We supply aircraft to film and inspection crews and need a battery-driven heavy-lift multirotor drone for cameras and sensors.
Our own workshop will assemble and repair it with hand tools; crews will fly it from vans and remote sites.

1. Carry a payload of 6.5 kg. Empty mass 7.5 kg, take-off mass 19 kg at most.
2. Hover for 43 minutes without payload, drawing about 1,100 W.
3. Fly on two of our packs: 22.2 V, 22 Ah, 200 x 90 x 65 mm, 2.5 kg each. One pack must bring it home if the other fails. Their leads need somewhere to be tied.
4. If one motor or propeller quits at full load, it must stay up and land under control.
5. Take our gimbals by their spigot: 42 mm h11, with a groove 4.2 mm wide and 4 mm deep, centred 7 mm below the top end. Changing one takes no tools, and it must not drop if the crew forgets to clamp it. Camera and gimbal hang 380 mm below the mount.
6. With full payload, at most a quarter of the rotors' shake in hover may reach the camera.
7. Within 10 seconds of take-off, nothing of the landing gear may be lower than the camera mount.
8. Stand ready to fly in a van 1.6 m wide inside. Come apart without tools into pieces no longer than 750 mm. A damaged arm is swapped on site and must not fit a wrong place.
9. Survive a 2 g landing at 19 kg, even on only the two feet at one end.
10. Work outdoors and come through a shower.
11. Hold position by satellite and compass; our ground sets use 2.4 GHz for control and 915 MHz for telemetry.
12. 60 aircraft a year, at no more than 9,000 euros each in parts and labour, without packs and camera.

**Design reasoning**

**Lift inside 1.6 metres**

Payload, packs and empty mass add up to exactly 19 kg, so every gram of structure comes out of the payload. Hover time asks for a large swept area, the van limits the width, and the dead-motor rule asks for spare rotors.

Four large rotors give the area, but losing one brings the aircraft down. Eight in a flat ring survive that. With 50 mm between tips, though, the largest that fit in 1.6 m are 433 mm across and sweep 1.18 m². Four coaxial pairs of 686 mm sweep 1.48 m², even counting each pair as one disc. Ideal hover power goes with one over the root of the area, so the ring needs 12% more. I take the pairs, on a 1,041 mm diagonal: neighbours are 736 mm apart and the whole sweeps 1,422 mm. Rotors of 762 mm would also fit, but leave 13 mm a side in the van.

Each rotor has a direct-drive motor of 170 rpm/V, which gives 0.056 N m per ampere: about 1.1 N m at its rated 20 A and 1.8 N m at 32 A. I estimate 37 kgf from all eight at that peak, at 3,100 rpm. Hover at 20 kg then takes 1.8 x 20/37 = 0.97 N m, inside the continuous rating.

**Arms that plug in**

Stiffness sizes the arm. Speed goes with the root of thrust, so the rotors turn at 31 Hz in empty hover and 38 Hz with full payload. A 30 x 26 mm carbon tube of 100 GPa, 0.41 m from seat to motor axis, has a stiffness of 3EI/L³ = 77 kN/m. With about 1 kg at its end it bends at 44 Hz. A 28 x 24 tube would land near 40 Hz, too close to loaded hover.

Folding arms are quick to open, but a damaged one has to be unwired. I make the arm a plug. A turned 7075 spigot, bonded and pinned into the tube, enters a 30 mm socket 28 mm deep, and a knurled M36 x 1.5 collar clamps it by hand. Power and signals mate in the same push. A key in the socket's roof stops the arm turning. Arms whose upper rotor turns clockwise take a key 5 mm wide; the others take a deeper one of 4 mm, so neither enters the other's socket.

The blind connectors float only 0.5 mm, which decides the hub. Two cut plates with bolted clamps would be cheaper, but would stack up errors between sockets and board. I mill sockets and board bosses in one 6061 body. A casting die would add several hundred euros to each of 60 aircraft, so the price rules it out. At full thrust an arm lifts 90 N and brings 90 x 0.43 = 39 N m into the hub. A laser-cut cross brace over the sockets and ribs in the floor, 52 mm apart, take that as 740 N of push and pull.

The price also decides the arms and pods. Stock tube with turned ends needs no moulds, unlike a laminated arm. Each pair of motors stands back to back on laser-cut plates, held by milled clamps. The plates also cool the speed controllers. Cowls and lid are sintered nylon, without tooling.

**Packs and camera under the hub**

Two milled posts carry a laser-cut tray. The packs stand on it side by side on their long edges, on foam, between low fences and under two straps. Their leads tie to a channel rail on each post. Each pack has its own 8 AWG pair, 150 A plugs, and a fuse and electronic switch on a heavy-copper board, so a failed pack can be cut off. Full-load hover takes about 1,100 x (20/12.5)^1.5 = 2,200 W, or 100 A from one pack.

Four dampers hang the payload plate from the tray. Tuned to 12 Hz at full payload, they should pass 1/((38/12)² − 1) = 0.11 of the shake. The spigot goes into a slit collar, shut by an over-centre lever. A sprung pin in the groove holds it even with the lever open.

**Legs that leave the picture**

Fixed legs long enough for a 380 mm camera stay in its view, so the legs swing up by 65 degrees. A 2 g landing puts 186 N on each leg, 225 mm outboard of its hinge: 42 N m. A servo and link would have to hold that or stop exactly at dead centre. I use a small gear motor and an M5 screw instead. The nut drives a notch in the leg's trunnion, and at each end of its stroke slides on behind a flat that lies along the screw. The landing load then goes through the nut's tenons into the 7075 side plates, and the screw sees none of it.

Lifting takes about 90 N at the nut; the motor gives 190 N with the screw dry. At 300 rpm and 0.8 mm pitch, the 30 mm stroke takes 7.5 s. Raised, the leg tubes pass over 40 mm below the lower blades. A thumb screw frees each leg.

The worst landing is on two feet at one end. It bends the 8 mm hinge pin to 270 MPa, so that is hardened stainless. The 18 x 16 leg tube sees 186 N x 0.70 x 445 mm over 215 mm³, also about 270 MPa.

**Wiring, assembly and rain**

Wires run inside the arm tubes, with latched plugs at the controllers. The compass and satellite receiver stand on a mast, 94 mm above the lid and away from the heavy currents. The 2.4 GHz antennas sit on the retract covers, one on each side below the hub.

Without fuses a short could start a fire, but a single one for all rotors would bring the aircraft down when it blows. So the tail of each arm's plug holds a 40 A fuse for each speed controller, above the motor's 32 A, and a short beyond it costs one rotor. Each pack's plus lead ends at a 250 A fuse on the board. Full thrust takes 8 x 32 = 256 A, which one such fuse bears for a hard climb. At an estimated 1 mΩ a cell, a pack drives 25.2 V/6 mΩ = 4.2 kA into a short, and two drive 8.4 kA; the pack fuses break 5 kA and those in the arms 10 kA.

Retracts are built on their posts and bolted under the hub. Board, avionics, brace and lid follow from above, then tray and payload mount from below. Arm tubes and leg struts are bonded first, then drilled and pinned together with their fittings; the lower leg tubes are only bonded. The lid's skirt sheds rain, and eight drains in the hub's floor let out what enters.

**Where it stands against the brief**

- Empty mass: missed. I estimate 8.6 kg; the stiff arms, brace, long sockets, strong retracts and fuses cost the excess. 1.1 kg, and what wider arm tubes add, must come out of the whole structure, as far as sums of strength and stiffness allow.
- Take-off mass: missed with full payload, at 20.1 kg. Within 19 kg it carries 5.4 kg, though the mount is built for 6.5. If the savings fall short, will the buyer accept less payload?
- Hover: missed. Scaled from 1,100 W at 12.5 kg, it draws about 1,250 W, and 80% of the packs' 977 Wh lasts 38 minutes. At 7.5 kg empty it would last 42.6, still short of 43, so another 0.1 kg must come off and the draw must be measured in hover.
- One pack: to be tested with the buyer's packs. 100 A is within the plugs' 150 A, but full thrust's 256 A is not, so the flight controller must limit thrust on one pack. A dead short in one pack or its leads can blow the other's fuse too, which is still open.
- Dead motor: missed. At full load the remaining rotors turn at the arms' own 44 Hz, which a wider arm tube has to cure before this is tested. The opposite arm must throttle back to match the remaining rotor, so in effect six rotors carry 20 kg, at 3.3 kgf each. That takes 1.3 N m, above the motors' continuous rating, so it means landing at once; how long they bear it must be measured.
- Lock pin and tool-free change: met. Lever and knob work by hand, and the 4 mm pin meets the 4.2 mm groove 7 mm below the spigot's stop. The spigot's fit isn't shown: at h11 it may be a full 42 mm, so the 42 mm bore needs a plus tolerance. The catch's lowest point is 434 mm above the floor, for a 380 mm camera.
- Shake: to be tested. A light camera raises the dampers' frequency and gets less isolation.
- Landing gear: met. The raised feet are 516 mm up, the mount's plate 455, after 7.5 of the 10 s.
- Van and cases: met, at 1,422 of 1,600 mm ready to fly. The largest loose piece, of 750 mm allowed, is an arm, 686 mm long with its propellers turned across it; a leg is 654 mm across its feet.
- Arm swap and coding: met. The 5 mm key can't enter a 4.1 mm keyway, and the 4 mm key reaches 0.5 mm below the wide keyway's floor.
- Hand tools: not shown. Keys and spanners do for the screws and nuts, but jigs for drilling, reaming and pressing the pins have yet to be designed.
- 2 g landing: to be tested by dropping it.
- Shower: to be tested. It drains but is not sealed, and neither are the leg hinges, so board and avionics need a protective coating first.
- Position hold and radio links: to be tested.
- Price: not costed. Parts and labour must be added up against the 9,000 euros. Stock tubes, cut plates, printed covers and a hub without a die serve it.

Three risks stay open. The arms' 44 Hz is only 16% above loaded hover, less any give in the joints, and a hard climb passes through it, so blades go on in balanced pairs and the first aircraft needs a vibration survey. With a motor dead at full load the others stay there: 38 x √(8/6) = 44 Hz. A wider arm tube must bend clear above full thrust's 52 Hz, with the give of socket and hub counted in; its size has to be worked out, collar and pod clamps must grow with it, and it adds weight. The battery leads lie ahead of the fuses, so a short there can still start a fire. It also draws the other pack's current through both packs' fuses, one after the other, so like a short on the board it can blow both and bring the aircraft down. What the fuses must break rests on my estimate of the packs' resistance, which has to be measured on the buyer's packs. Unplugging the packs is the only full isolation, once the transmitter's switch has stopped the rotors. Before release each pack needs a fuse at its own end of the leads, and the board needs insulation and switches that cut reverse current before the fuses melt.

Wider arm tubes, weight savings, the mount's bore tolerance and the added protection of packs, board and avionics are not in the model below yet, and all hold up its release.

design.py (build123d, millimetres) builds the pieces and their assembly, and ends with product, the parts list, where each made piece names the folder of its shop programs. Its other words: bodies: what moves as one, the first standing still; joins: how the copies of a body hold; joints: a tree, each at 0 in the pose drawn; holds_by: the pair that keeps a setting, or hand, or load; lifted: off the floor for this move; stops: copies that meet at the end of a range; couples: gears, screws, belts and cables; followers: pushed along until they touch; cables: drawn only; order: each copy with the way it comes from, and how far; show: about six seconds of the product at work; pushed: stays until it is moved on; in_place: wound, tied or threaded where it sits; carries: the load of its use; yearly: how many are made in a year; spec: the ratings, loads, sizes and flows of such a product; drives: what moves each axis; tools: tool points with their payload; balances: it walks, flies, swims or balances; tolerances: datums, sizes and fits that matter, by piece. Part 1 of 4:

FILE: design.py
"""Titan X8: a coaxial heavy-lift octocopter with plug-in arms and retracting legs."""

import math

from build123d import *


# Airframe
DIAGONAL, ARM_Z = 1041, 671
ARM_ANGLES = {"front right": -45, "rear right": 45, "rear left": 135, "front left": 225}
MOTOR_R = DIAGONAL / 2

# Screw holes
CLEAR = {2: 2.2, 3: 3.4, 4: 4.5, 6: 6.6}
PITCH = {2: 0.4, 3: 0.5, 4: 0.7, 5: 0.8, 6: 1}
LEAD_IN, SUNK_HEAD_D = 0.5, {3: 6.72, 4: 8.96}  # the heads of ISO 10642
THREAD_DEEP = {"key block": 6, "lid": 5.5, "brace": 8.5, "clamp": 6.5, "blade pin": 9, "post top": 8, "post foot": 7.5, "stem": 7.5, "ring": 7.5, "head block": 6}

# Hub body, about the crossing of the arms
HUB_NOSE, HUB_SIDE, HUB_DIAG, HUB_H, HUB_CORNER = 98, 111, 96, 56, 6
HUB_WALL, NOSE_WALL, HUB_FLOOR, RIB_H, POCKET_R = 2.5, 4.5, 2, 3, 6.5
RIB_W, RING_RIB_W, POST_PAD_X = 8, 4, 88
SOCKET_END, SOCKET_W, SOCKET_MOUTH, SOCKET_NECK_D = 120, 44, 130, 42
SOCKET_START, SOCKET_SEAT, SOCKET_BOSS_W, SOCKET_D = 86, 114, 36, 30
COLLAR_THREAD, COLLAR_PITCH, SOCKET_THREAD_L = 36, 1.5, 13
KEY_R, KEY_L, KEY_SCREW_Y, KEY_FIT, KEY_TIP_ROOM = 107, 10, 13.5, 0.1, 0.3
KEYS = {-1: (5, 13.1), 1: (4, 12.3)}  # width, and height of the tip over the arm's axis: by the hand of its upper rotor, an arm takes a wide, shallow key or a narrow, deep one
KEY_BLOCK_L, KEY_BLOCK_W, KEY_BLOCK_H, KEY_BLOCK_FOOT = 17, 36, 15.5, 7
BRACE_T, BRACE_W, BRACE_END_W, BRACE_END_L, BRACE_FLARE, BRACE_SCREW_Y = 3, 16, 30, 12, 18, 9
DRAIN_D, DRAINS = 3, (24, 52)  # one in each cell of the floor
PANEL_W, PANEL_H, PANEL_T, PANEL_SLOT, PANEL_SCREWS = 68, 48, 1.5, (31, 9), (56, 29)
NOSE_WINDOW = (44, 24)
LID_ROWS = [(3, HUB_SIDE, HUB_NOSE, HUB_DIAG, HUB_CORNER), (11.5, 80, 73, 71, 18), (17, 52, 50, 49, 30)]  # height, side, nose, diagonal, corner
LID_H, LID_WALL, LID_SCREW_R, LID_SEAT = LID_ROWS[-1][0], 2, 91, 2.5
SKIRT_T, SKIRT_GAP, SKIRT_DEEP = 1.6, 0.3, 3.5
LEAD_XS, LEAD_Y, LEAD_D, LEAD_HOLE, GROMMET_RIM = (-24, -8, 8, 24), 80, 6.5, 11, 1.5  # 8 AWG silicone lead; its plug passes the hole

# Backplane and avionics
BOARD_Z, BOARD_T, BOARD_SIDE, BOARD_FRONT, BOARD_REAR, BOARD_DIAG = -20, 2, 72, 72, 88, 84
DECK_XY, DECK_T, STANDOFF_L, BOARD_BOSS_D = 38, 1.5, 20, 8
DECK_HOLES = [(x * DECK_XY, y * DECK_XY) for x in (-1, 1) for y in (-1, 1)]
BOARD_SCREWS, BOARD_HOLE, VOLTS = [(0, -66), (0, 69)], 3.2, 22.2
RECEPTACLE_R, RECEPTACLE_L, RECEPTACLE_W, PLUG_NOSE_D, PLUG_NOSE_L = 73.5, 20, 26, 18, 10
POWER_HOLE, POWER_PIN, CONTACT_D, CONTACT_Y, PLUG_FLAT, PLUG_FLANGE_D = 4.8, (1.5, 6.5), 4, 4, 7.5, 24
PLUG_TAIL, PACK_FUSE, PACK_FUSE_AT = 58, (20, 20, 16), (21, 62)  # the tail of an arm's plug holds two fuses of 10 x 38, one for each speed controller
DECK_Z = BOARD_Z + BOARD_T + STANDOFF_L
CONTROLLER, PAD_T, RADIO, RECEIVER, RETRACT_BOX = (50, 82, 16), 3, (26, 46, 11), (24, 28, 10), (24, 22, 8)
RADIO_AT, RECEIVER_AT, RETRACT_BOX_AT = (44, 0), (-44, 12), (-44, -15)
SIGNAL_PLUG, THROTTLE_PLUG, RETRACT_PLUG, FEED_PLUG, PLUG_DEEP = (9, 4.5, 6), (14, 4.5, 6), (5.5, 3.5, 6), (7, 3.5, 6), 4  # wide, thick, and standing proud
COAX_PLUG, COAX_NOSE = (3, 4), (2, 2)  # across and long
HEADERS = {"5 V A": (-20, -55), "signals": (0, -55), "5 V B": (20, -55), "retracts": (-66, -18), "payload": (-66, -2)}

# Mast
MAST_AT, STUB_AT, GPS_LEAD_AT = (0, 30), (17, 30), (35, 19)
MAST_BASE_D, MAST_BASE_H, MAST_FOOT_D, MAST_FOOT_T, MAST_STUD_L, MAST_SOCKET = 12, 34, 20, 3, 11, 20
STUD_RELIEF, STUD_ROOT_D, STUB_STUD_L, MAST_PAD_T = 2, 4.6, 11, 4
MAST_PIN, MAST_PIN_R, MAST_PIN_ANGLES, MAST_WASHER = (2, 6), 7.7, (90, 225), (6.4, 18, 1.6)  # two pins, set unevenly, keep the heading of the compass
GPS_LEAD_D, GPS_LEAD_HOLE, MAST_TIE_Z = 3, 11, 50  # the lead's plug passes the hole
MAST_D, MAST_L, SEAT_D, SEAT_T, SEAT_BOSS, GPS_D, GPS_H = 4, 80, 26, 2, 7, 53, 15

# Arms
# With its 1 kg pod an arm first bends at 44 Hz, over the rotors' 31 to 38 Hz in hover from no payload to full
TUBE_D, TUBE_BORE, TUBE_L, BOND = 30, 26, 428, 0.1
SPIGOT_L, SPIGOT_BORE, FLANGE_D, FLANGE_T, TUBE_SEAT = 86, 22, 34.2, 4, 31
TUBE_PIN_D, TUBE_PIN_AT, PLUG_SCREW_AT, PLUG_SCREW_TIP = 4, 56, 8, 9.6
COLLAR_D, COLLAR_NECK, COLLAR_L, SLEEVE_D, SLEEVE_END = 40, 13, 27, 34, 65
COLLAR_RELIEF, COLLAR_ROOT_D, COLLAR_BORE, SLEEVE_BORE = 3.15, 33.8, 30.3, 31
O_RING, O_RING_AT, O_RING_GROOVE = (27, 2), 9.5, 2.7  # bore and cord; it seals the collar
DETENT_D, DETENT_L, DETENT_BALL, DETENT_AT, DIMPLES, DIMPLE_D, DIMPLE_DEEP = 4, 4.5, 3, 20, 12, 3, 1.1  # two sprung balls in the collar click into the spigot

# Pods, about the motor axis on the arm's centre line, x outboard
MOTOR_D, MOTOR_H, MOTOR_SEAT = 86, 26.5, 23
MOTOR_PCD, PROP_PCD, PILOT_D, PILOT_H = 36, 20, 10, 2  # the motor's faces: 4 x M4 below, 4 x M3 and a pilot above
PLATE_D, PLATE_T, SPINE_W, PAD_W, TONGUE_W, PHASE_SLOT, PHASE_AT = 104, 3, 40, 66, 12, (14, 7), (26, 17.5)
PLATE_Z = MOTOR_SEAT - PLATE_T
CLAMP_X, CLAMP_L, CLAMP_W, CLAMP_BACK, CLAMP_EAR, CLAMP_GAP = 46, 10, 46, 32, 10, 1  # a clamp on each side of the motors
CLAMP_SCREW_Y, PLATE_SCREW_Y, LOOM_HOLE = 19, 11.5, 12
PLATE_HOLES = [(x * CLAMP_X, y * PLATE_SCREW_Y) for x in (-1, 1) for y in (-1, 1)]
ESC, ESC_Y, ESC_EAR_X, ESC_EAR_T = (50, 24, 12), 34, 28.5, 3
ESC_PLUG_X, ESC_PLUG_Y, SUPPLY_PLUG, PHASE_PLUG, POWER_PLUG_DEEP = 12.5, 5.5, (22, 9, 14), (20, 9, 14), 8  # 3.5 mm contacts at a pitch of 6
LATCH_W, LATCH_T, LATCH_ROOT, LATCH_BARB, LATCH_HOOK = 8, 1.2, (7, 9), 0.6, (3, 5)
COWL_R, COWL_H, COWL_EDGE, COWL_SEAM, COWL_SCREW_Y, COWL_MOUTH = 59, 25.5, 8.5, 0.6, 48, 89
COWL_WALL, COWL_INNER_EDGE, COWL_TAPER = 1.8, 4.4, math.tan(math.radians(3))
VENT, VENT_R, VENT_ANGLES = (14, 3), 54, (60, 80, 100, 120)  # the rotors' wash goes in above and out below
NECK_ROWS = [(-38, 82, 50, 12), (-56, 54, 46, 16), (-72, 36, 36, 17)]  # x, width, height, corner
SCOOP, SCOOP_DEEP = (76, 30), 1
LENS_D, LENS_X, LENS_L = 19, 54.8, 7.2
LENS_NECK_D, LENS_RIM_T, LENS_GROOVE, LAMP_D, LAMP_T = 15, 1.5, 2.8, 10, 3

# Propellers, 27 x 8.8 inch
PROP_D, BLADE_BOLT_X, YOKE_END_R = 686, 27, 10
STEM_D, STEM_H, YOKE_T, ROOT_T, WASHER_D, WASHER_T, CAP_T = 26, 5, 4, 6, 19, 0.8, 3
BLADE_PIN_D, BLADE_PIN_TIGHT, BLADE_PIN_FLANGE, BLADE_PIN_SHORT = 6, 0.015, (9, 1), 0.3
PROP_HUB_H = STEM_H + YOKE_T + ROOT_T + 2 * WASHER_T
BLADE_Z = MOTOR_SEAT + MOTOR_H + PROP_HUB_H - WASHER_T - ROOT_T / 2
BLADE_ROWS = [  # radius, chord, leading edge y and z, twist, thickness, share of the oval root section
    (35, 19, 9.5, 0, 0, 5.6, 1), (42, 22, 10, 0.7, 5, 5.8, 0.9), (53, 35, 13, 2.5, 18, 5.6, 0.45), (70, 52, 19, 4, 21, 5.2, 0.1),
    (95, 62, 22, 4.5, 19.5, 4.8, 0), (130, 63, 22, 4, 15.5, 4.3, 0), (175, 57, 20, 3, 11.5, 3.7, 0), (225, 49, 17, 2, 9, 3, 0),
    (275, 40, 13, 1.5, 7.5, 2.4, 0), (310, 32, 10, 1, 6.5, 1.9, 0), (331, 26, 7, 0.5, 6, 1.5, 0), (PROP_D / 2, 15, 2, 0, 6, 1, 0)]
ROTORS = {  # angle at rest, and hand seen from above: 1 is anticlockwise
    "front right upper": (58, -1), "front right lower": (84, 1), "rear right upper": (162, 1), "rear right lower": (27, -1),
    "rear left upper": (44, -1), "rear left lower": (113, 1), "front left upper": (135, 1), "front left lower": (67, -1)}
ARM_HANDS = [ROTORS[f"{name} upper"][1] for name in ARM_ANGLES]

# Battery bay; heights are above the floor
POST_TOP, TRAY_TOP = ARM_Z - HUB_H / 2, 519
POST_W, POST_DEEP_TOP, POST_DEEP_FOOT, POST_WEB, POST_FLANGE, POST_CAP = 28, 22, 17, 3, 2.5, 9
POST_SCREWS = [(x, s * 8) for x in (-17.5, -7.5) for s in (-1, 1)]  # from the post's outer face
TRAY_SCREWS = [(-10, -8), (-10, 8)]
STRAP_HOLE, STRAP_AT = 6, (-16.5, 630)
WIRE_X, WIRE_HOLE, WIRE_BORE, WIRE_Z, DROP_X, DROP_HOLE, COAX_Y, COAX_HOLE = -10, 8, 6.8, 620, -5.5, 5, 8.4, 3.5  # the leads' plugs pass these holes
RAIL_L, RAIL_H, RAIL_W, RAIL_T, RAIL_Z, RAIL_BACK = 130, 15, 10, 1.5, 538, 9
TRAY_T, TRAY_BAR, TRAY_PAD_D = 6, 10, 42
PACK_T, PACK_L, PACK_PLAY = 65, 200, (4, 3)  # a pack stands on its long edge, 90 high, with room beside it to swell and at each end
KEEL_W, MAT_T, BELT, BELT_Y = 14, 2, (20, 2), 33
STOP_T, STOP_H, STOP_CHEEK, STOP_EDGE, STOP_SEAT, STOP_SCREW_X, STOP_PAD_W = 10, 8, (4, 12), 1.5, 5.5, 26, 64
STOP_Y = PACK_L / 2 + PACK_PLAY[1] + STOP_T / 2
DAMPER_X, DAMPER_Y = 74, 70
DAMPERS = [(x * DAMPER_X, y * DAMPER_Y) for x in (-1, 1) for y in (-1, 1)]
CUP_D, CUP_H, CUP_FLANGE_D, CUP_FLANGE_T, CUP_SCREW_X = 28, 42, 38, 6, 16
CUP_BORE, CUP_FLOOR, CUP_MOUTH, PISTON_D, PISTON_T, CUSHION_D, CUSHION_BORE = 25, 2, 11, 20, 3, 25, 13
CUSHION_L, CUSHION_SQUEEZE = (CUP_H - CUP_FLOOR - PISTON_T) / 2, 2.5  # fitted length, and how much longer it is when free
CUP_Z, ROD_D = TRAY_TOP - TRAY_T - CUP_H, 6
ROD_FLATS, ROD_FLATS_L = 5, 7  # for a spanner
PAYLOAD_Z, PAYLOAD_T, PAYLOAD_TIP, PAYLOAD_ARM_W, PAYLOAD_HUB_D = 455, 6, 150, 20, 84
ROD_L = CUP_Z + CUP_FLOOR + CUSHION_L - PAYLOAD_Z - PAYLOAD_T
RING_D, RING_BORE, RING_H, RING_EAR_Y, RING_SLIT, RING_SCREW_ANGLES = 55, 42, 13, 7, 3, (-70, 0, 70)
RING_SCREW_R = (RING_D + RING_BORE) / 4
CAM_AT, CAM_LIFT, PAST_CENTRE, BARREL_D, LEVER_H, LEVER_FORK, LEVER_FORK_X = (-36, -16), 1, 15, 7, 11, 4.6, 5.5
CAM_WASHER_T, DRAW_SPRING_L, DRAW_SPRING_FREE = 1, 4, 5
CAM_R = -CAM_AT[1] - RING_EAR_Y - CAM_WASHER_T - CAM_LIFT * math.cos(math.radians(PAST_CENTRE))
LOCK_Z, LOCK_PIN_D, LOCK_REACH, LOCK_THREAD_L, LOCK_BODY_L = -7, 4, 4, 6, 10
GRIP_X, GRIP, GRIP_FLOOR, LEVER_TIP_W, CATCH_OPEN = -2, (22, 10, 12), 2, 6, 160
GRIP_TAB = (5, 6, 7)
GRIP_Y = -(RING_D + GRIP[1]) / 2

# Retracts, about the leg's pivot, x outboard
PIVOT_X, PIVOT_Z, SPLAY, RETRACT = 133, 560, 22.5, 65
BACK_X, SCREW_X = HUB_SIDE - PIVOT_X, -12
CHEEK_GAP, SIDE_T, SIDE_TOP, SIDE_FOOT, SIDE_NOSE = 20, 4, 32, -34, (12, 13)
PIN_D, BUSH_D, BUSH_FLANGE_D, BUSH_FLANGE_T, PIN_HEAD_D = 8, 10, 13, 0.9, 11
NUT, TENON, NUT_DOWN, NUT_UP, LEAD_SCREW, SLIDE_FIT = (10, 11.5, 7.8), (6, 11), 17, -13, 5, 0.05
SLOT_W, LOCK_X = TENON[0] + SLIDE_FIT, SCREW_X + TENON[0] / 2 + SLIDE_FIT
STOP_PIN_D, STOP_PIN_R, STOP_PIN_ANGLE, DOWEL_D = 6, 12, 60, 4
LEG_SWING = RETRACT + 0.3  # to the stop pin, just past where the nut locks the leg
HEAD_Z, HEAD_L, HEAD_H, HEAD_BORE, HEAD_SIDE_Z, HEAD_BACK_Z, HEAD_SIDE_X, BLOCK_SCREW_Y = 24, 20, 16, 5.4, 4.5, 12, 5.5, 5.5
FOOT_L, FOOT_H, FOOT_SIDE_Z, FOOT_SCREW_X, FOOT_DOWEL_X, JOURNAL_D, JOURNAL_L = 14, 15, 4.5, 3.5, 10, 3, 5
SIDE_SCREWS = [(SCREW_X - HEAD_SIDE_X, HEAD_Z + HEAD_SIDE_Z), (BACK_X + FOOT_SCREW_X, SIDE_FOOT + FOOT_SIDE_Z)]
SIDE_DOWELS = [(SCREW_X + HEAD_SIDE_X, HEAD_Z + HEAD_SIDE_Z), (BACK_X + FOOT_DOWEL_X, SIDE_FOOT + FOOT_SIDE_Z)]
GEARMOTOR_D, GEARMOTOR_L, GEAR_SCREW_Y, GEAR_SCREW_SUNK = 16, 38, 5.5, 3.5
COVER_L, COVER_WALL = 23, 3.8
FLAT_ANTENNA = (30, 22, 0.6)  # one on each motor cover, where the pilot below sees it
FORK_W, FORK_GAP, FORK_ROOT, FORK_R, TRUNNION_NECK = 18, 8.2, 10, 1.5, 16
NOTCH_W, NOTCH_ROOT, DOWN_HORN, UP_HORN, HORN_R = TENON[1] + 0.2, 8.5, 19.5, 17, 2
LEG_SOCKET_D, LEG_SOCKET_FROM, LEG_SOCKET_TO, STRUT_SEAT, THUMB_S = 24, 22, 58, 27, 50
THUMB_PIN_D, THUMB_PIN_L, THUMB_THREAD_L, THUMB_NUT = 5, 25, 6, (12, 5.5)

# Legs, measured down the strut from the pivot
STRUT_D, STRUT_BORE, STRUT_PLUG_L, LEG_D, LEG_BORE, LEG_L, FORK_ANGLE = 20, 17, 36, 18, 16, 475, 39
Y_S, Y_T, Y_EDGE, Y_STEM_W, Y_STEM_L, Y_LIMB_W, Y_LIMB_L, Y_BOND = 205, 24, 10, 25, 35, 23, 46, 30
PLUG_HOLLOW, PLUG_RIM_T = (13, 13), 2
STRUT_TOP, STRUT_FLOOR = STRUT_SEAT + PLUG_RIM_T, STRUT_SEAT - 0.1
STRUT_L = Y_S - Y_STEM_L + Y_BOND - STRUT_TOP
Y_PIN_D, Y_PIN_L, Y_PIN_HEAD, Y_PIN_AT = 5, 25, (8.8, 3), 13
BALL_D, BALL_NECK_D, BALL_NECK_L = 36, 21, 27
LEG_START = Y_LIMB_L - Y_BOND

UP, DOWN = (Align.CENTER, Align.CENTER, Align.MIN), (Align.CENTER, Align.CENTER, Align.MAX)
FLIP = Rot(180, 0, 0)
OUTBOARD, INBOARD, FORWARD, AFT = Rot(0, 90, 0) * Rot(0, 0, 180), Rot(0, -90, 0), Rot(90, 0, 0), Rot(-90, 0, 0)


def polar(r, angle):
    return r * math.cos(math.radians(angle)), r * math.sin(math.radians(angle))


def outline(*corners):
    """A face through (x, y) or (x, y, radius) corners."""
    points, ends = [Vector(*c[:2]) for c in corners], []
    for k, corner in enumerate(corners):
        p, r = points[k], corner[2] if len(corner) > 2 else 0
        a, b = (points[k - 1] - p).normalized(), (points[(k + 1) % len(points)] - p).normalized()
        half = math.radians(a.get_angle(b)) / 2
        ends.append((p + a * (r / math.tan(half)), p + (a + b).normalized() * (r / math.sin(half) - r), p + b * (r / math.tan(half))) if r else (p, None, p))
    edges = []
    for (first, middle, last), following in zip(ends, ends[1:] + ends[:1]):
        edges += [Edge.make_three_point_arc(first, middle, last)] if middle is not None else []
        edges.append(Edge.make_line(last, following[0]))
    return Face(Wire(edges))


def belt(*wheels):
    """The face inside a belt that runs anticlockwise round circles (x, y, r); it passes behind those with a negative r."""
    spans = []
    for (x0, y0, r0), (x1, y1, r1) in zip(wheels, wheels[1:] + wheels[:1]):
        turn = math.degrees(math.atan2(y1 - y0, x1 - x0) - math.acos((r0 - r1) / math.hypot(x1 - x0, y1 - y0)))
        spans.append((Vector(x0, y0) + Vector(*polar(r0, turn)), Vector(x1, y1) + Vector(*polar(r1, turn))))
    edges = []
    for (start, end), following in zip(spans, spans[1:] + spans[:1]):
        edges += [Edge.make_line(start, end), Edge.make_tangent_arc(end, (end - start).normalized(), following[0])]
    return Face(Wire(edges))


def octagon(side, nose, diagonal, corner, rear=None):
    """The hub's plan: flats at the sides, at nose and rear, and square to each arm."""
    reach, rear = diagonal * math.sqrt(2), rear or nose
    half = [(reach - nose, -nose, corner), (side, side - reach, corner), (side, reach - side, corner), (reach - rear, rear, corner)]
    return outline(*half, *[(-x, y, r) for x, y, r in half[::-1]])


def on_arm(r, across, corner=0, angle=45):
    point = Vector(r, across).rotate(Axis.Z, angle)
    return point.X, point.Y, corner


def spun(*corners):
    """A turned solid about z, from (radius, z) corners."""
    return Solid.revolve(Plane.XZ * outline(*corners), 360, Axis.Z)


def point_of(d):
    """Length of a 118 degree drill point."""
    return d / 2 / math.tan(math.radians(59))


def drilled(d, deep, lead_in=0):
    """Cuts a blind drilled hole down from each active location."""
    mouth = [(d / 2, -lead_in), (d / 2 + lead_in, 0)] if lead_in else [(d / 2, 0)]
    add(spun((0, 0), (0, -deep - point_of(d)), (d / 2, -deep), *mouth), mode=Mode.SUBTRACT)


def bored(d, deep, lead_in=0):
    """Cuts a flat-bottomed or through hole down from each active location."""
    mouth = [(d / 2, -lead_in), (d / 2 + lead_in, 0)] if lead_in else [(d / 2, 0)]
    add(spun((0, 0), (0, -deep), (d / 2, -deep), *mouth), mode=Mode.SUBTRACT)


def core_depth(m, deep):
    """How deep the core hole of a blind thread is drilled."""
    return deep + 2 * PITCH[m]


def tapped(m, deep):
    """Cuts a blind thread with its core hole down from each active location."""
    drilled(m - PITCH[m], core_depth(m, deep))
    bored(m, deep)


def facing(origin, way):
    return Plane(origin, z_dir=way).location


# ---------------------------------------------------------------- hub

def hub_pocket(side):
    """Corners of the avionics pocket on the right of the rear right arm's axis, and on its left up to the wall at y."""
    wall, boss = HUB_DIAG - HUB_WALL, SOCKET_BOSS_W / 2
    flank = [(side, wall * math.sqrt(2) - side, POCKET_R), on_arm(wall, -boss, POCKET_R), on_arm(SOCKET_START, -boss, 0.8)]
    end = lambda y: [on_arm(SOCKET_START, boss, 0.8), on_arm(wall, boss, POCKET_R), (wall * math.sqrt(2) - y, y, POCKET_R)]
    return flank, end


def across_x(corners):
    return [*corners, *[(-x, y, r) for x, y, r in corners[::-1]]]


def across_y(corners):
    return [(x, -y, r) for x, y, r in corners[::-1]]


def make_hub_body():
    top, rib_top = HUB_H / 2, -HUB_H / 2 + HUB_FLOOR + RIB_H
    rear_y, nose_y = HUB_NOSE - HUB_WALL, HUB_NOSE - NOSE_WALL
    with BuildPart() as hub:
        extrude(octagon(HUB_SIDE, HUB_NOSE, HUB_DIAG, HUB_CORNER), top, both=True)
        # Arm sockets, blended into the diagonal walls
        with BuildSketch():
            half = [(HUB_DIAG - 1, -SOCKET_W / 2 - POCKET_R - 1), (HUB_DIAG, -SOCKET_W / 2 - POCKET_R - 1), (HUB_DIAG, -SOCKET_W / 2, POCKET_R), (SOCKET_END, -SOCKET_W / 2)]
            with PolarLocations(0, 4, 45):
                add(outline(*half, *[(c[0], -c[1], *c[2:]) for c in half[::-1]]))
        extrude(amount=SOCKET_W / 2, both=True)
        with Locations(*[facing(polar(SOCKET_END, a), polar(1, a)) for a in ARM_ANGLES.values()]):
            Cylinder(SOCKET_NECK_D / 2, SOCKET_MOUTH - SOCKET_END, align=UP)
        # Avionics pocket
        flank, end = hub_pocket(HUB_SIDE - HUB_WALL)
        with BuildSketch(Plane.XY.offset(rib_top)):
            add(outline(*across_x(across_y(flank + end(nose_y)) + flank + end(rear_y))))
        extrude(amount=HUB_H, mode=Mode.SUBTRACT)
        # Floor, thinned between ribs that tie opposite sockets together
        flank, end = hub_pocket(POST_PAD_X)
        skew, outer, inner = RIB_W / math.sqrt(2), DECK_XY + RING_RIB_W / 2, DECK_XY - RING_RIB_W / 2
        side_cell = [*flank, on_arm(SOCKET_START, -RIB_W / 2, POCKET_R), (outer, outer - skew, POCKET_R)]
        with BuildSketch(Plane.XY.offset(rib_top - RIB_H)):
            with PolarLocations(0, 2):
                add(outline(*across_y(side_cell), *side_cell))
            for y, turn in ((rear_y, 0), (nose_y, 180)):
                add(outline(*across_x([(outer - skew, outer, POCKET_R), on_arm(SOCKET_START, RIB_W / 2, POCKET_R), *end(y)])), rotation=turn)
            with PolarLocations(0, 4):
                add(outline((skew, 0, POCKET_R), (inner, skew - inner, POCKET_R), (inner, inner - skew, POCKET_R)))
        extrude(amount=RIB_H, mode=Mode.SUBTRACT)
        # Bosses for the backplane
        with Locations(*[(x, y, HUB_FLOOR - top) for x, y in BOARD_SCREWS]):
            Cylinder(BOARD_BOSS_D / 2, BOARD_Z + top - HUB_FLOOR, align=UP)
        with Locations(*[(x, y, rib_top) for x, y in DECK_HOLES]):
            Cylinder(BOARD_BOSS_D / 2 - 0.5, BOARD_Z - rib_top, align=UP)
        with Locations(*[(x, y, BOARD_Z) for x, y in DECK_HOLES + BOARD_SCREWS]):
            bored(3, top + BOARD_Z)
        # Each socket: a long seat that takes the arm's moment, a shoulder, and M36 x 1.5 for the collar
        with Locations(*[facing(polar(SOCKET_MOUTH, a), polar(1, a)) for a in ARM_ANGLES.values()]):
            bored(COLLAR_THREAD, SOCKET_THREAD_L, LEAD_IN)
            bored(COLLAR_THREAD - COLLAR_PITCH, SOCKET_MOUTH - SOCKET_SEAT)
            with Locations((0, 0, SOCKET_SEAT - SOCKET_MOUTH)):
                bored(SOCKET_D, SOCKET_SEAT - SOCKET_START + 1, LEAD_IN)
        for a, hand in zip(ARM_ANGLES.values(), ARM_HANDS):
            with Locations(Pos(*polar(KEY_R, a), SOCKET_W / 2) * Rot(0, 0, a)):
                with Locations((0, -KEY_SCREW_Y), (0, KEY_SCREW_Y)):
                    tapped(3, THREAD_DEEP["key block"])
            with BuildSketch(Plane.XY.offset(SOCKET_W / 2)):
                with Locations(polar(KEY_R, a)):
                    SlotOverall(KEY_L + KEY_FIT, KEYS[hand][0] + KEY_FIT, rotation=a)
            extrude(amount=-SOCKET_W / 2, mode=Mode.SUBTRACT)
        # Seats for the brace, with its threads and the lid's
        with Locations(*[Pos(*polar(LID_SCREW_R, a), top - BRACE_T) * Rot(0, 0, a) for a in ARM_ANGLES.values()]):
            Box(BRACE_END_L, BRACE_END_W + 0.2, BRACE_T, align=UP, mode=Mode.SUBTRACT)
            tapped(3, THREAD_DEEP["lid"])
            with Locations((0, -BRACE_SCREW_Y), (0, BRACE_SCREW_Y)):
                tapped(4, THREAD_DEEP["brace"])
        # Window and threads for the end panel
        with BuildSketch(Plane.XZ.offset(HUB_NOSE)):
            RectangleRounded(*NOSE_WINDOW, 4)
            with GridLocations(*PANEL_SCREWS, 2, 2):
                Circle(1.5)
        extrude(amount=-NOSE_WALL - 1, mode=Mode.SUBTRACT)
        # Holes in the floor: post screws, wires to the posts, battery leads, drains
        with BuildSketch(Plane.XY.offset(-top)):
            with PolarLocations(HUB_SIDE, 2):
                with Locations(*POST_SCREWS):
                    Circle(CLEAR[4] / 2)
                with Locations((WIRE_X, 0)):
                    Circle(WIRE_HOLE / 2)
            with Locations(*[(x, LEAD_Y) for x in LEAD_XS]):
                Circle(LEAD_HOLE / 2)
            for r in DRAINS:
                with PolarLocations(r, 4):
                    Circle(DRAIN_D / 2)
        extrude(amount=HUB_FLOOR + RIB_H, mode=Mode.SUBTRACT)
    return hub.part


def make_hub_brace():
    """Ties the tops of opposite sockets together, so that the arms' moments pass as push and pull in it and in the floor."""
    tip = HUB_DIAG - 0.2
    flank = [(tip - BRACE_END_L - BRACE_FLARE, BRACE_W / 2, 20), (tip - BRACE_END_L, BRACE_END_W / 2, 8), (tip, BRACE_END_W / 2, 1)]
    limb = [(BRACE_W / 2, -BRACE_W / 2, 10), *[(r, -y, corner) for r, y, corner in flank], *flank[::-1]]
    with BuildPart() as brace:
        extrude(outline(*[on_arm(*corner, angle=a) for a in ARM_ANGLES.values() for corner in limb]), BRACE_T, dir=(0, 0, 1))
        with Locations((0, 0, BRACE_T)), PolarLocations(LID_SCREW_R, 4, 45):
            bored(CLEAR[3], BRACE_T)
            with Locations((0, -BRACE_SCREW_Y), (0, BRACE_SCREW_Y)):
                bored(CLEAR[4], BRACE_T, (SUNK_HEAD_D[4] - CLEAR[4]) / 2)
    return brace.part


MAST_PINS = [polar(MAST_PIN_R, a) for a in MAST_PIN_ANGLES]


def make_lid():
    def crown(wall):
        return Solid.make_loft([(Pos(0, 0, z - wall) * octagon(side - wall, nose - wall, diagonal - wall, corner - wall)).outer_wire() for z, side, nose, diagonal, corner in LID_ROWS])

    def plan(grow):
        return octagon(HUB_SIDE + grow, HUB_NOSE + grow, HUB_DIAG + grow, HUB_CORNER + grow)

    rim = LID_ROWS[0][0]
    with BuildPart() as room:
        add(crown(LID_WALL))
        extrude(plan(-LID_WALL), rim - LID_WALL, dir=(0, 0, 1))
        with PolarLocations(LID_SCREW_R + 2, 4, 45):
            Box(14, 10, LID_H, align=UP, mode=Mode.SUBTRACT)
    with BuildPart() as lid:
        # The skirt locates the lid and sheds rain past the seam
        extrude(Pos(0, 0, rim) * plan(SKIRT_GAP + SKIRT_T), rim + SKIRT_DEEP, dir=(0, 0, -1))
        chamfer(lid.faces().sort_by(Axis.Z)[-1].edges(), SKIRT_T)
        extrude(plan(SKIRT_GAP), SKIRT_DEEP, dir=(0, 0, -1), mode=Mode.SUBTRACT)
        add(crown(0))
        add(room.part, mode=Mode.SUBTRACT)
        # A pad under the mast and the stub antenna
        with BuildSketch(Plane.XY.offset(LID_H - MAST_PAD_T)):
            add(belt((*MAST_AT, 17), (*STUB_AT, 9)))
        extrude(amount=MAST_PAD_T - LID_WALL / 2)
        with Locations((0, 0, LID_H)):
            with PolarLocations(LID_SCREW_R, 4, 45):
                bored(CLEAR[3], LID_H)
                bored(6.6, LID_H - LID_SEAT)
            with Locations(MAST_AT, STUB_AT):
                bored(CLEAR[6], MAST_PAD_T)
            with Locations(MAST_AT), Locations(*MAST_PINS):
                bored(MAST_PIN[0], MAST_PAD_T)
            with Locations(GPS_LEAD_AT):
                bored(GPS_LEAD_HOLE, LID_WALL + 1)
    return lid.part


def make_end_panel():
    with BuildPart() as panel:
        with BuildSketch():
            RectangleRounded(PANEL_W, PANEL_H, 3)
            RectangleRounded(*PANEL_SLOT, 2, mode=Mode.SUBTRACT)
            with GridLocations(*PANEL_SCREWS, 2, 2):
                Circle(CLEAR[3] / 2, mode=Mode.SUBTRACT)
        extrude(amount=PANEL_T)
    return panel.part


def make_key_block(hand):
    """Its key reaches through the socket's roof, holds an arm against twisting and turns away one of the other hand."""
    wide, tip = KEYS[hand]
    with BuildPart() as block:
        with BuildSketch():
            RectangleRounded(KEY_BLOCK_L, KEY_BLOCK_W, 3)
        extrude(amount=KEY_BLOCK_H)
        chamfer(block.faces().sort_by(Axis.Z)[-1].edges(), 1)
        with Locations((0, -KEY_SCREW_Y, KEY_BLOCK_H), (0, KEY_SCREW_Y, KEY_BLOCK_H)):
            bored(CLEAR[3], KEY_BLOCK_H)
            bored(6, KEY_BLOCK_H - KEY_BLOCK_FOOT)
        with BuildSketch():
            SlotOverall(KEY_L, wide)
        extrude(amount=tip - SOCKET_W / 2)
        chamfer(block.faces().sort_by(Axis.Z)[0].edges(), 0.3)
    return block.part


def make_backplane():
    with BuildPart() as board:
        with BuildSketch():
            add(octagon(BOARD_SIDE, BOARD_FRONT, BOARD_DIAG, 3, BOARD_REAR))
            with Locations(*DECK_HOLES, *BOARD_SCREWS):
                Circle(BOARD_HOLE / 2, mode=Mode.SUBTRACT)
            with Locations(*[(x, LEAD_Y) for x in LEAD_XS], *[on_arm(RECEPTACLE_R + POWER_PIN[0], s * POWER_PIN[1], angle=a)[:2] for a in ARM_ANGLES.values() for s in (-1, 1)]):
                Circle(POWER_HOLE / 2, mode=Mode.SUBTRACT)
        extrude(amount=BOARD_T)
    return board.part


def make_avionics_deck():
    with BuildPart() as deck:
        with BuildSketch():
            add(octagon(60, 45, 61, 5))
            with Locations(*DECK_HOLES):
                Circle(CLEAR[3] / 2, mode=Mode.SUBTRACT)
            with GridLocations(0, 37, 1, 2):
                RectangleRounded(32, 28, 5, mode=Mode.SUBTRACT)
        extrude(amount=DECK_T)
    return deck.part


def make_damping_pad():
    with BuildPart() as pad:
        with BuildSketch():
            RectangleRounded(CONTROLLER[0] - 2, CONTROLLER[1] - 2, 3)
            RectangleRounded(32, 64, 4, mode=Mode.SUBTRACT)
        extrude(amount=PAD_T)
    return pad.part


def make_mast_base():
    foot, neck, root = MAST_FOOT_D / 2, MAST_BASE_D / 2, STUD_ROOT_D / 2
    with BuildPart() as base:
        add(spun((0, -MAST_STUD_L), (root, -MAST_STUD_L), (3, 0.7 - MAST_STUD_L), (3, -STUD_RELIEF), (root, -STUD_RELIEF), (root, 0), (foot, 0), (foot, MAST_FOOT_T - 1), (foot - 1, MAST_FOOT_T),
                 (neck, MAST_FOOT_T, 0.5), (neck, MAST_BASE_H - 1.5), (neck - 1.5, MAST_BASE_H), (0, MAST_BASE_H)))
        with Locations((0, 0, MAST_BASE_H)):
            drilled(MAST_D + BOND, MAST_SOCKET, 0.3)
        with Locations(*[(x, y, MAST_FOOT_T) for x, y in MAST_PINS]):
            bored(MAST_PIN[0] - 0.02, MAST_FOOT_T)
    return base.part


def make_antenna_seat():
    """The origin lies on the face that carries the antenna."""
    with BuildPart() as seat:
        add(spun((0, 0), (0, -SEAT_T - SEAT_BOSS), (3, -SEAT_T - SEAT_BOSS), (3.5, 0.5 - SEAT_T - SEAT_BOSS), (3.5, -SEAT_T, 0.5), (SEAT_D / 2, -SEAT_T), (SEAT_D / 2, 0)))
        with Locations(Pos(0, 0, -SEAT_T - SEAT_BOSS) * FLIP):
            bored(MAST_D + BOND, SEAT_T + SEAT_BOSS, 0.3)
    return seat.part


# ---------------------------------------------------------------- arms and pods

def keyway_floor(hand):
    return KEYS[hand][1] - KEY_TIP_ROOM


def make_arm_spigot(hand):
    """z points outboard from the face that seats in the hub; the tube is bonded over the ferrule, against the shoulder.

    The keyway, at +x, takes its key over 20 mm from home: before the collar's thread (11) and the contacts (7) meet.
    """
    nose, seat, land, flange, ferrule, bore = SOCKET_START - SOCKET_SEAT, SOCKET_D / 2 - 0.025, SOCKET_D / 2, FLANGE_D / 2, (TUBE_BORE - BOND) / 2, SPIGOT_BORE / 2
    with BuildPart() as spigot:
        add(spun((bore, nose), (seat - 1, nose), (seat, nose + 1), (seat, 0), (flange - 0.3, 0), (flange, 0.3), (flange, FLANGE_T), (land, FLANGE_T), (land, TUBE_SEAT - 0.3), (land - 0.3, TUBE_SEAT),
                 (ferrule, TUBE_SEAT), (ferrule, SPIGOT_L - LEAD_IN), (ferrule - LEAD_IN, SPIGOT_L), (bore + 0.8, SPIGOT_L), (bore, SPIGOT_L - 3)))
        with Locations((0, 0, O_RING_AT - O_RING_GROOVE / 2)):
            add(make_ring(O_RING[0], FLANGE_D, O_RING_GROOVE), mode=Mode.SUBTRACT)
        with BuildSketch(Plane.YZ.offset(keyway_floor(hand))):
            SlotCenterPoint((0, nose), (0, KEY_R + (KEY_L - KEYS[hand][0]) / 2 + 0.5 - SOCKET_SEAT), KEYS[hand][0] + KEY_FIT)
        extrude(amount=land, mode=Mode.SUBTRACT)
        # Dimples for the collar's balls, the screw that clocks the plug, and the pin's hole, which is drilled and reamed through tube and ferrule after bonding
        with Locations((0, 0, FLANGE_T + DETENT_AT)), PolarLocations(land, DIMPLES), Locations(Rot(0, 90, 0)):
            drilled(DIMPLE_D, DIMPLE_DEEP - point_of(DIMPLE_D))
        with Locations(facing((0, land, nose + PLUG_SCREW_AT), (0, 1, 0))):
            bored(3, land)
        with Locations(facing((land, 0, TUBE_PIN_AT), (1, 0, 0))):
            bored(TUBE_PIN_D - 0.02, SOCKET_D)
    return spigot.part


def make_arm_collar():
    """A knurled gland nut, captive on the arm, whose sleeve covers the tube's joint and its pin; z points outboard from the face that presses the spigot's flange."""
    bore, thread, root, grip, sleeve, inside = COLLAR_BORE / 2, COLLAR_THREAD / 2, COLLAR_ROOT_D / 2, COLLAR_D / 2, SLEEVE_D / 2, SLEEVE_BORE / 2
    with BuildPart() as collar:
        add(spun((bore + LEAD_IN, 0), (root, 0), (root, 1), (thread, 2.1), (thread, COLLAR_NECK - COLLAR_RELIEF), (root, COLLAR_NECK - COLLAR_RELIEF), (root, COLLAR_NECK), (grip - 1, COLLAR_NECK),
                 (grip, COLLAR_NECK + 1), (grip, COLLAR_L - 2), (grip - 2, COLLAR_L), (sleeve, COLLAR_L), (sleeve, SLEEVE_END - LEAD_IN), (sleeve - LEAD_IN, SLEEVE_END),
                 (inside, SLEEVE_END), (inside, COLLAR_L), (bore, COLLAR_L - 1), (bore, LEAD_IN)))
        with Locations(facing((0, grip, DETENT_AT), (0, 1, 0))):
            bored(DETENT_D - 0.02, COLLAR_D)
    return collar.part


def make_pod_clamp():
    """Half a tube clamp, with the tube along x. One ear is tapped and one is clear, so two of them pair."""
    split, ear, back = CLAMP_GAP / 2, CLAMP_W / 2, CLAMP_BACK / 2
    with BuildPart() as clamp:
        with BuildSketch(Plane.YZ):
            add(outline(*across_x([(ear, split, 0), (ear, CLAMP_EAR, 1), (back, CLAMP_EAR, 0), (back, PLATE_Z, 0)])))
            Circle(TUBE_D / 2, mode=Mode.SUBTRACT)
        extrude(amount=CLAMP_L / 2, both=True)
        for y, d in ((CLAMP_SCREW_Y, CLEAR[3]), (-CLAMP_SCREW_Y, 3)):
            with Locations((0, y, CLAMP_EAR)):
                bored(d, CLAMP_EAR)
        with Locations((0, -PLATE_SCREW_Y, PLATE_Z), (0, PLATE_SCREW_Y, PLATE_Z)):
            tapped(3, THREAD_DEEP["clamp"])
        with Locations((0, 0, PLATE_Z)):
            bored(3, PLATE_Z)
    return clamp.part


def make_motor_plate():
    """A spine from clamp to clamp, a solid pad that is the speed controller's heat sink, and a tongue for the cowl's second screw."""
    rim = PLATE_D / 2
    with BuildPart() as plate:
        with BuildSketch() as plan:
            Rectangle(PLATE_D + 2, SPINE_W)
            Rectangle(PAD_W, PLATE_D, align=(Align.CENTER, Align.MIN))
            Rectangle(TONGUE_W, PLATE_D, align=(Align.CENTER, Align.MAX))
            Circle(rim, mode=Mode.INTERSECT)
            fillet([v for v in plan.vertices() if abs(v.Y) > 1], 4)
            Circle(11, mode=Mode.SUBTRACT)
            with PolarLocations(MOTOR_PCD / 2, 4, 45):
                Circle(CLEAR[4] / 2, mode=Mode.SUBTRACT)
            with Locations(*PLATE_HOLES):
                Circle(CLEAR[3] / 2, mode=Mode.SUBTRACT)
            with Locations((-ESC_EAR_X, ESC_Y), (ESC_EAR_X, ESC_Y), (0, -COWL_SCREW_Y), (0, COWL_SCREW_Y)):
                Circle(1.5, mode=Mode.SUBTRACT)
            # The motor's leads slip in from the edge, so their plug stays on them
            with Locations(PHASE_AT):
                SlotOverall(*PHASE_SLOT, mode=Mode.SUBTRACT)
                with Locations(Pos((PHASE_SLOT[0] - PHASE_SLOT[1]) / 2, 0) * Rot(0, 0, 45) * Pos(PHASE_SLOT[0] / 2, 0)):
                    SlotCenterToCenter(*PHASE_SLOT, mode=Mode.SUBTRACT)
        extrude(amount=PLATE_T)
    return plate.part


def cowl_drum(wall, top, edge):
    """The round part of a cowl half, tapered from its seam."""
    seam, r = COWL_SEAM / 2, COWL_R - wall
    return spun((0, seam), (r, seam), (r - top * COWL_TAPER, top, edge), (0, top))


def cowl_body(wall, top, edge):
    """The drum with the neck that fairs it into the arm."""
    with BuildPart() as body:
        for x, wide, high, corner in NECK_ROWS:
            y, z = wide / 2 - 1.1 * wall, high / 2 - 1.1 * wall
            with BuildSketch(Plane.YZ.offset(x)):
                add(outline(*across_x([(y, COWL_SEAM / 2, 0), (y - z * COWL_TAPER, z, corner - 1.1 * wall)])))
        loft()
        add(cowl_drum(wall, top, edge))
        split(bisect_by=Plane((NECK_ROWS[-1][0] + 0.2, 0, 0), z_dir=(1, 0, -COWL_TAPER)))
    return body.part


def cowl_scoops(deep, grow=0):
    """Fills the oval in each flank, from that depth outward."""
    with BuildPart() as scoops:
        with BuildSketch(Plane.XZ):
            Ellipse(SCOOP[0] / 2 + grow, SCOOP[1] / 2 + grow)
        extrude(amount=COWL_R + 1, both=True)
        split(bisect_by=Plane.XY.offset(COWL_SEAM / 2))
        add(cowl_drum(deep, COWL_H, 0), mode=Mode.SUBTRACT)
    return scoops.part


def cowl_mouth():
    """Fills the motor's mouth, its notches for the screws in the plate, and the two screw holes."""
    with BuildPart() as mouth:
        with BuildSketch(Plane.XY.offset(MOTOR_SEAT)):
            Circle(COWL_MOUTH / 2)
            for x, y in PLATE_HOLES:
                SlotCenterPoint((0.9 * x, 0.9 * y), (x, y), 6.6)
            with GridLocations(2 * ESC_EAR_X, 2 * ESC_Y, 2, 2):
                Circle(2.5)
            with GridLocations(0, 2 * COWL_SCREW_Y, 1, 2):
                Circle(CLEAR[3] / 2)
        extrude(amount=COWL_H - MOTOR_SEAT)
    return mouth.part


def make_cowl_half():
    outside, hollow, mouth = cowl_body(0, COWL_H, COWL_EDGE), cowl_body(COWL_WALL, MOTOR_SEAT, COWL_INNER_EDGE), cowl_mouth()
    scoops, backing = cowl_scoops(SCOOP_DEEP), cowl_scoops(SCOOP_DEEP + 1.4, 1.5)
    with BuildPart() as room:
        add(hollow)
        add(backing, mode=Mode.SUBTRACT)
    with BuildPart() as cowl:
        add(outside)
        for cut in (room.part, scoops, mouth):
            add(cut, mode=Mode.SUBTRACT)
        with Locations(facing((LENS_X + LENS_L, 0, 0), (1, 0, 0))):
            bored(LENS_NECK_D + 0.3, LENS_L)
        with BuildSketch(Plane.XY.offset(COWL_H)):
            with Locations(*[Rot(0, 0, s * a) * Pos(VENT_R, 0) for a in VENT_ANGLES for s in (-1, 1)]):
                SlotOverall(*VENT, rotation=90)
        extrude(amount=-COWL_EDGE, mode=Mode.SUBTRACT)
    return cowl.part


def make_lens():
    """Its groove lies in the notches of the two cowl halves."""
    lens_r, neck, lamp = LENS_D / 2, LENS_NECK_D / 2, (LAMP_D + BOND) / 2
    with BuildPart() as lens:
        add(spun((lamp, 0), (lens_r, 0), (lens_r, LENS_RIM_T), (neck, LENS_RIM_T), (neck, LENS_RIM_T + LENS_GROOVE), (lens_r, LENS_RIM_T + LENS_GROOVE), (lens_r, LENS_L, 2),
                 (0, LENS_L), (0, LAMP_T), (lamp, LAMP_T)))
    return lens.part


def yoke_plan():
    return belt((BLADE_BOLT_X, 0, YOKE_END_R), (0, 0, STEM_D / 2 + 0.5), (-BLADE_BOLT_X, 0, YOKE_END_R), (0, 0, STEM_D / 2 + 0.5))


def make_propeller_hub():
    with BuildPart() as hub:
        Cylinder(STEM_D / 2, PROP_HUB_H, align=UP)
        with BuildSketch(Plane.XY.offset(STEM_H)):
            add(yoke_plan())
        extrude(amount=YOKE_T)
        with Locations(FLIP):
            bored(PILOT_D, PROP_HUB_H, 0.3)
        with Locations((0, 0, PROP_HUB_H)):
            with PolarLocations(PROP_PCD / 2, 4, 45):
                bored(CLEAR[3], PROP_HUB_H)
        with Locations(Pos(0, 0, STEM_H) * FLIP), GridLocations(2 * BLADE_BOLT_X, 0, 2, 1):
            bored(BLADE_PIN_D, YOKE_T, 0.3)
    return hub.part


def make_blade_pin():
    """A blade's plain pivot, located in the cap. It ends short of the cap's face, so its screw sets the washers' friction and takes no shear.

    It is pressed lightly into the yoke from below, with retaining compound: the eye keeps a hoop stress of 120 MPa, and 160 at the tightest.
    """
    tight, running, flange, top = (BLADE_PIN_D + BLADE_PIN_TIGHT) / 2, (BLADE_PIN_D - SLIDE_FIT) / 2, BLADE_PIN_FLANGE[0] / 2, PROP_HUB_H + CAP_T - STEM_H - BLADE_PIN_SHORT
    with BuildPart() as pin:
        add(spun((0, -BLADE_PIN_FLANGE[1]), (flange, -BLADE_PIN_FLANGE[1]), (flange, 0), (tight, 0), (tight, YOKE_T - 0.6), (running, YOKE_T), (running, top - 0.3), (running - 0.3, top), (0, top)))
        with Locations((0, 0, top)):
            tapped(4, THREAD_DEEP["blade pin"])
    return pin.part


def make_propeller_cap():
    with BuildPart() as cap:
        with BuildSketch():
            add(yoke_plan())
            Circle(PILOT_D / 2, mode=Mode.SUBTRACT)
            with PolarLocations(PROP_PCD / 2, 4, 45):
                Circle(CLEAR[3] / 2, mode=Mode.SUBTRACT)
            with GridLocations(2 * BLADE_BOLT_X, 0, 2, 1):
                Circle(BLADE_PIN_D / 2, mode=Mode.SUBTRACT)
        extrude(amount=CAP_T)
    return cap.part


def make_blade(hand):
    """A carbon blade along x from the rotor's axis, lifting toward +z; hand 1 turns anticlockwise. Blades come in balanced pairs."""
    def section(r, chord, nose_y, nose_z, twist, thick, oval):
        points = []
        for k in range(16):
            turn = k * math.pi / 8
            along = (1 - math.cos(turn)) / 2
            foil = math.sin(turn) * (1.15 - 0.85 * along) * 0.56 * thick + 0.14 * chord * along * (1 - along)
            root = math.copysign(abs(math.sin(turn)) ** 0.6, math.sin(turn)) * thick / 2 * (k % 8 > 0)
            spot = Vector(-along * chord, oval * root + (1 - oval) * foil).rotate(Axis.Z, twist)
            points.append(Vector(r, hand * (nose_y + spot.X), nose_z + spot.Y))
        halves = points[:9], points[8:] + points[:1]
        return Wire([Edge.make_spline(half, parameters=list(range(9))) for half in halves])

    with BuildPart() as blade:
        add(Solid.make_loft([section(*row) for row in BLADE_ROWS]))
        with BuildSketch():
            with Locations((BLADE_BOLT_X + 1, 0)):
                SlotOverall(2 * YOKE_END_R + 2, 2 * YOKE_END_R)
            with Locations((BLADE_BOLT_X + 6.5, 0)):
                Rectangle(11, 2 * YOKE_END_R)
        extrude(amount=ROOT_T / 2, both=True)
        with Locations((BLADE_BOLT_X, 0, ROOT_T / 2)):
            bored(BLADE_PIN_D, ROOT_T)
    return blade.part

# ---------------------------------------------------------------- battery bay and payload mount

def make_bay_post():
    """A channel, open inboard. The origin lies at the top of its outer face."""
    foot, rail_z = TRAY_TOP - POST_TOP, RAIL_Z - POST_TOP
    sill = rail_z + RAIL_H / 2 + 0.1
    with BuildPart() as post:
        with BuildSketch(Plane.XZ):
            add(outline((0, 0), (-POST_DEEP_TOP, 0), (-POST_DEEP_FOOT, foot), (0, foot)))
            with Locations((STRAP_AT[0], STRAP_AT[1] - POST_TOP)):
                Circle(STRAP_HOLE / 2, mode=Mode.SUBTRACT)
        extrude(amount=POST_W / 2, both=True)
        with BuildSketch(Plane.YZ.offset(-POST_WEB)):
            with Locations((0, (sill + 2 - POST_CAP) / 2)):
                RectangleRounded(POST_W - 2 * POST_FLANGE, -POST_CAP - sill - 2, 3.5)
        extrude(amount=-POST_DEEP_TOP, mode=Mode.SUBTRACT)
        with Locations((-RAIL_BACK, 0, rail_z)):
            Box(POST_DEEP_TOP, POST_W, RAIL_H + 0.2, align=(Align.MAX, Align.CENTER, Align.CENTER), mode=Mode.SUBTRACT)
        # Through the web: the leads of motor and antenna, and the retract's screws
        with BuildSketch(Plane.YZ):
            with Locations((0, WIRE_Z - POST_TOP)):
                Circle(WIRE_HOLE / 2)
            with Locations((COAX_Y, WIRE_Z - POST_TOP)):
                Circle(COAX_HOLE / 2)
            with Locations(*[(s * BLOCK_SCREW_Y, z - POST_TOP) for s in (-1, 1) for z in (RAIL_Z, PIVOT_Z + HEAD_Z + HEAD_BACK_Z)]):
                Circle(CLEAR[3] / 2)
        extrude(amount=-RAIL_BACK, mode=Mode.SUBTRACT)
        with Locations(*POST_SCREWS):
            tapped(4, THREAD_DEEP["post top"])
        with Locations((WIRE_X, 0)):
            bored(WIRE_HOLE, POST_CAP)
        with Locations(*[Pos(x, y, foot) * FLIP for x, y in TRAY_SCREWS]):
            tapped(4, THREAD_DEEP["post foot"])
        with Locations(Pos(DROP_X, 0, foot) * FLIP):
            bored(DROP_HOLE, sill + 2 - foot)
    return post.part


def make_battery_rail():
    """A channel along z with its back on the origin and its legs toward +y."""
    with BuildPart() as rail:
        with BuildSketch():
            Rectangle(RAIL_H, RAIL_W, align=(Align.CENTER, Align.MIN))
            with Locations((0, RAIL_T)):
                Rectangle(RAIL_H - 2 * RAIL_T, RAIL_W, align=(Align.CENTER, Align.MIN), mode=Mode.SUBTRACT)
        extrude(amount=RAIL_L / 2, both=True)
        with Locations(*[facing((0, 0, s * BLOCK_SCREW_Y), (0, -1, 0)) for s in (-1, 1)]):
            bored(CLEAR[3], RAIL_T)
    return rail.part


def tray_bars(keel):
    """The bars that the packs lie on: a frame, and a keel of that length under the edges where they meet."""
    with BuildSketch() as bars:
        Rectangle(2 * DAMPER_X + TRAY_BAR, 2 * DAMPER_Y + TRAY_BAR)
        Rectangle(2 * DAMPER_X - TRAY_BAR, 2 * DAMPER_Y - TRAY_BAR, mode=Mode.SUBTRACT)
        Rectangle(KEEL_W, keel)
    return bars.sketch


def make_tray():
    """Two packs of 200 x 90 x 65 stand on it on their long edges, side by side between the stops and 24 clear of posts and rails, so its screws are sunk."""
    bars, lug = tray_bars(2 * STOP_Y), HUB_SIDE - DAMPER_X
    with BuildPart() as tray:
        with BuildSketch() as plan:
            add(bars)
            with PolarLocations(HUB_SIDE - lug / 2, 2):
                Rectangle(lug, POST_W)
            with GridLocations(0, 2 * STOP_Y, 1, 2):
                RectangleRounded(STOP_PAD_W, STOP_T, 2)
            with Locations(*DAMPERS):
                Circle(TRAY_PAD_D / 2)
            fillet([v for v in plan.vertices() if abs(v.X) < DAMPER_X + TRAY_BAR and abs(v.Y) < DAMPER_Y + TRAY_BAR or abs(v.X) < KEEL_W], 8)
            fillet([v for v in plan.vertices() if abs(v.X) > HUB_SIDE - 1], 1.5)
            with Locations(*DAMPERS):
                Circle(CUSHION_BORE / 2 - 1, mode=Mode.SUBTRACT)
            with PolarLocations(HUB_SIDE, 2):
                with Locations(*TRAY_SCREWS):
                    Circle(CLEAR[4] / 2, mode=Mode.SUBTRACT)
                with Locations((DROP_X, 0)):
                    Circle(DROP_HOLE / 2, mode=Mode.SUBTRACT)
            with GridLocations(2 * STOP_SCREW_X, 2 * STOP_Y, 2, 2):
                Circle(1.5, mode=Mode.SUBTRACT)
        extrude(amount=TRAY_T)
        with Locations(*[(x, y, TRAY_T) for x, y in DAMPERS]), GridLocations(2 * CUP_SCREW_X, 0, 2, 1):
            bored(CLEAR[3], TRAY_T, (SUNK_HEAD_D[3] - CLEAR[3]) / 2)
    return tray.part


def make_pack_mat():
    """Non-slip foam between the tray and the soft packs."""
    bars = tray_bars(PACK_L)
    with BuildPart() as mat:
        with BuildSketch() as plan:
            add(bars)
            fillet(plan.vertices(), 3)
            with GridLocations(2 * (DAMPER_X - CUP_SCREW_X), 2 * DAMPER_Y, 2, 2):
                Circle(3.5, mode=Mode.SUBTRACT)
        extrude(amount=MAT_T)
    return mat.part


def make_pack_stop():
    """A low, rounded fence across the ends of both packs, with a cheek beside each; the packs are lifted over it, and its screws lie under its top. The packs lie toward -y."""
    inner, face = PACK_T + PACK_PLAY[0], -STOP_T / 2
    outer, tip = inner + STOP_CHEEK[0], face - STOP_CHEEK[1]
    with BuildPart() as stop:
        with BuildSketch():
            add(outline(*across_x([(inner, face, 2), (inner, tip, 1.8), (outer, tip, 1.8), (outer, -face, 6)])))
        extrude(amount=STOP_H, dir=(0, 0, 1))
        fillet(stop.faces().sort_by(Axis.Z)[-1].edges(), STOP_EDGE)
        with Locations((-STOP_SCREW_X, 0, STOP_H), (STOP_SCREW_X, 0, STOP_H)):
            bored(CLEAR[3], STOP_H)
            bored(6.4, STOP_H - STOP_SEAT)
    return stop.part


def make_damper_cup():
    cup, flange, bore = CUP_D / 2, CUP_FLANGE_D / 2, CUP_BORE / 2
    with BuildPart() as part:
        add(spun((CUP_MOUTH / 2, 0), (cup - 0.5, 0), (cup, 0.5), (cup, CUP_H - CUP_FLANGE_T, 0.5), (flange - 1.5, CUP_H - CUP_FLANGE_T), (flange, CUP_H - CUP_FLANGE_T + 1.5), (flange, CUP_H),
                 (bore + LEAD_IN, CUP_H), (bore, CUP_H - LEAD_IN), (bore, CUP_FLOOR), (CUP_MOUTH / 2, CUP_FLOOR)))
        with Locations((-CUP_SCREW_X, 0, CUP_H), (CUP_SCREW_X, 0, CUP_H)):
            bored(3, CUP_FLANGE_T + 1)
    return part.part


def make_damper_stem():
    """A spanner on its flats holds it while its screw is tightened."""
    with BuildPart() as stem:
        add(spun((0, 0), (ROD_D / 2 - 0.3, 0), (ROD_D / 2, 0.3), (ROD_D / 2, ROD_L, 1), (PISTON_D / 2, ROD_L), (PISTON_D / 2, ROD_L + PISTON_T), (0, ROD_L + PISTON_T)))
        with Locations(FLIP):
            tapped(3, THREAD_DEEP["stem"])
        with GridLocations(0, ROD_FLATS + ROD_D, 1, 2):
            Box(ROD_D, ROD_D, ROD_FLATS_L, align=UP, mode=Mode.SUBTRACT)
    return stem.part


def make_damper_cushion():
    """Firm silicone sponge: eight of them carry 6.5 kg at 12 Hz, a third of the rotors' speed in hover."""
    with BuildPart() as cushion:
        with BuildSketch():
            Circle(CUSHION_D / 2)
            Circle(CUSHION_BORE / 2, mode=Mode.SUBTRACT)
        extrude(amount=CUSHION_L + CUSHION_SQUEEZE)
    return cushion.part


def make_payload_plate():
    with BuildPart() as plate:
        with BuildSketch() as plan:
            Circle(PAYLOAD_HUB_D / 2)
            for s in (-1, 1):
                SlotOverall(2 * PAYLOAD_TIP, PAYLOAD_ARM_W, rotation=s * math.degrees(math.atan2(DAMPER_Y, DAMPER_X)))
            fillet([v for v in plan.vertices() if math.hypot(v.X, v.Y) < PAYLOAD_HUB_D], 20)
            Circle(RING_BORE / 2 - 3, mode=Mode.SUBTRACT)
            with Locations(*DAMPERS, *[polar(RING_SCREW_R, a) for a in RING_SCREW_ANGLES]):
                Circle(CLEAR[3] / 2, mode=Mode.SUBTRACT)
            for x, y in DAMPERS:
                SlotCenterPoint((1.25 * x, 1.25 * y), (1.35 * x, 1.35 * y), 8, mode=Mode.SUBTRACT)
                SlotCenterPoint((0.66 * x, 0.66 * y), (0.86 * x, 0.86 * y), 8, mode=Mode.SUBTRACT)
        extrude(amount=PAYLOAD_T)
    return plate.part
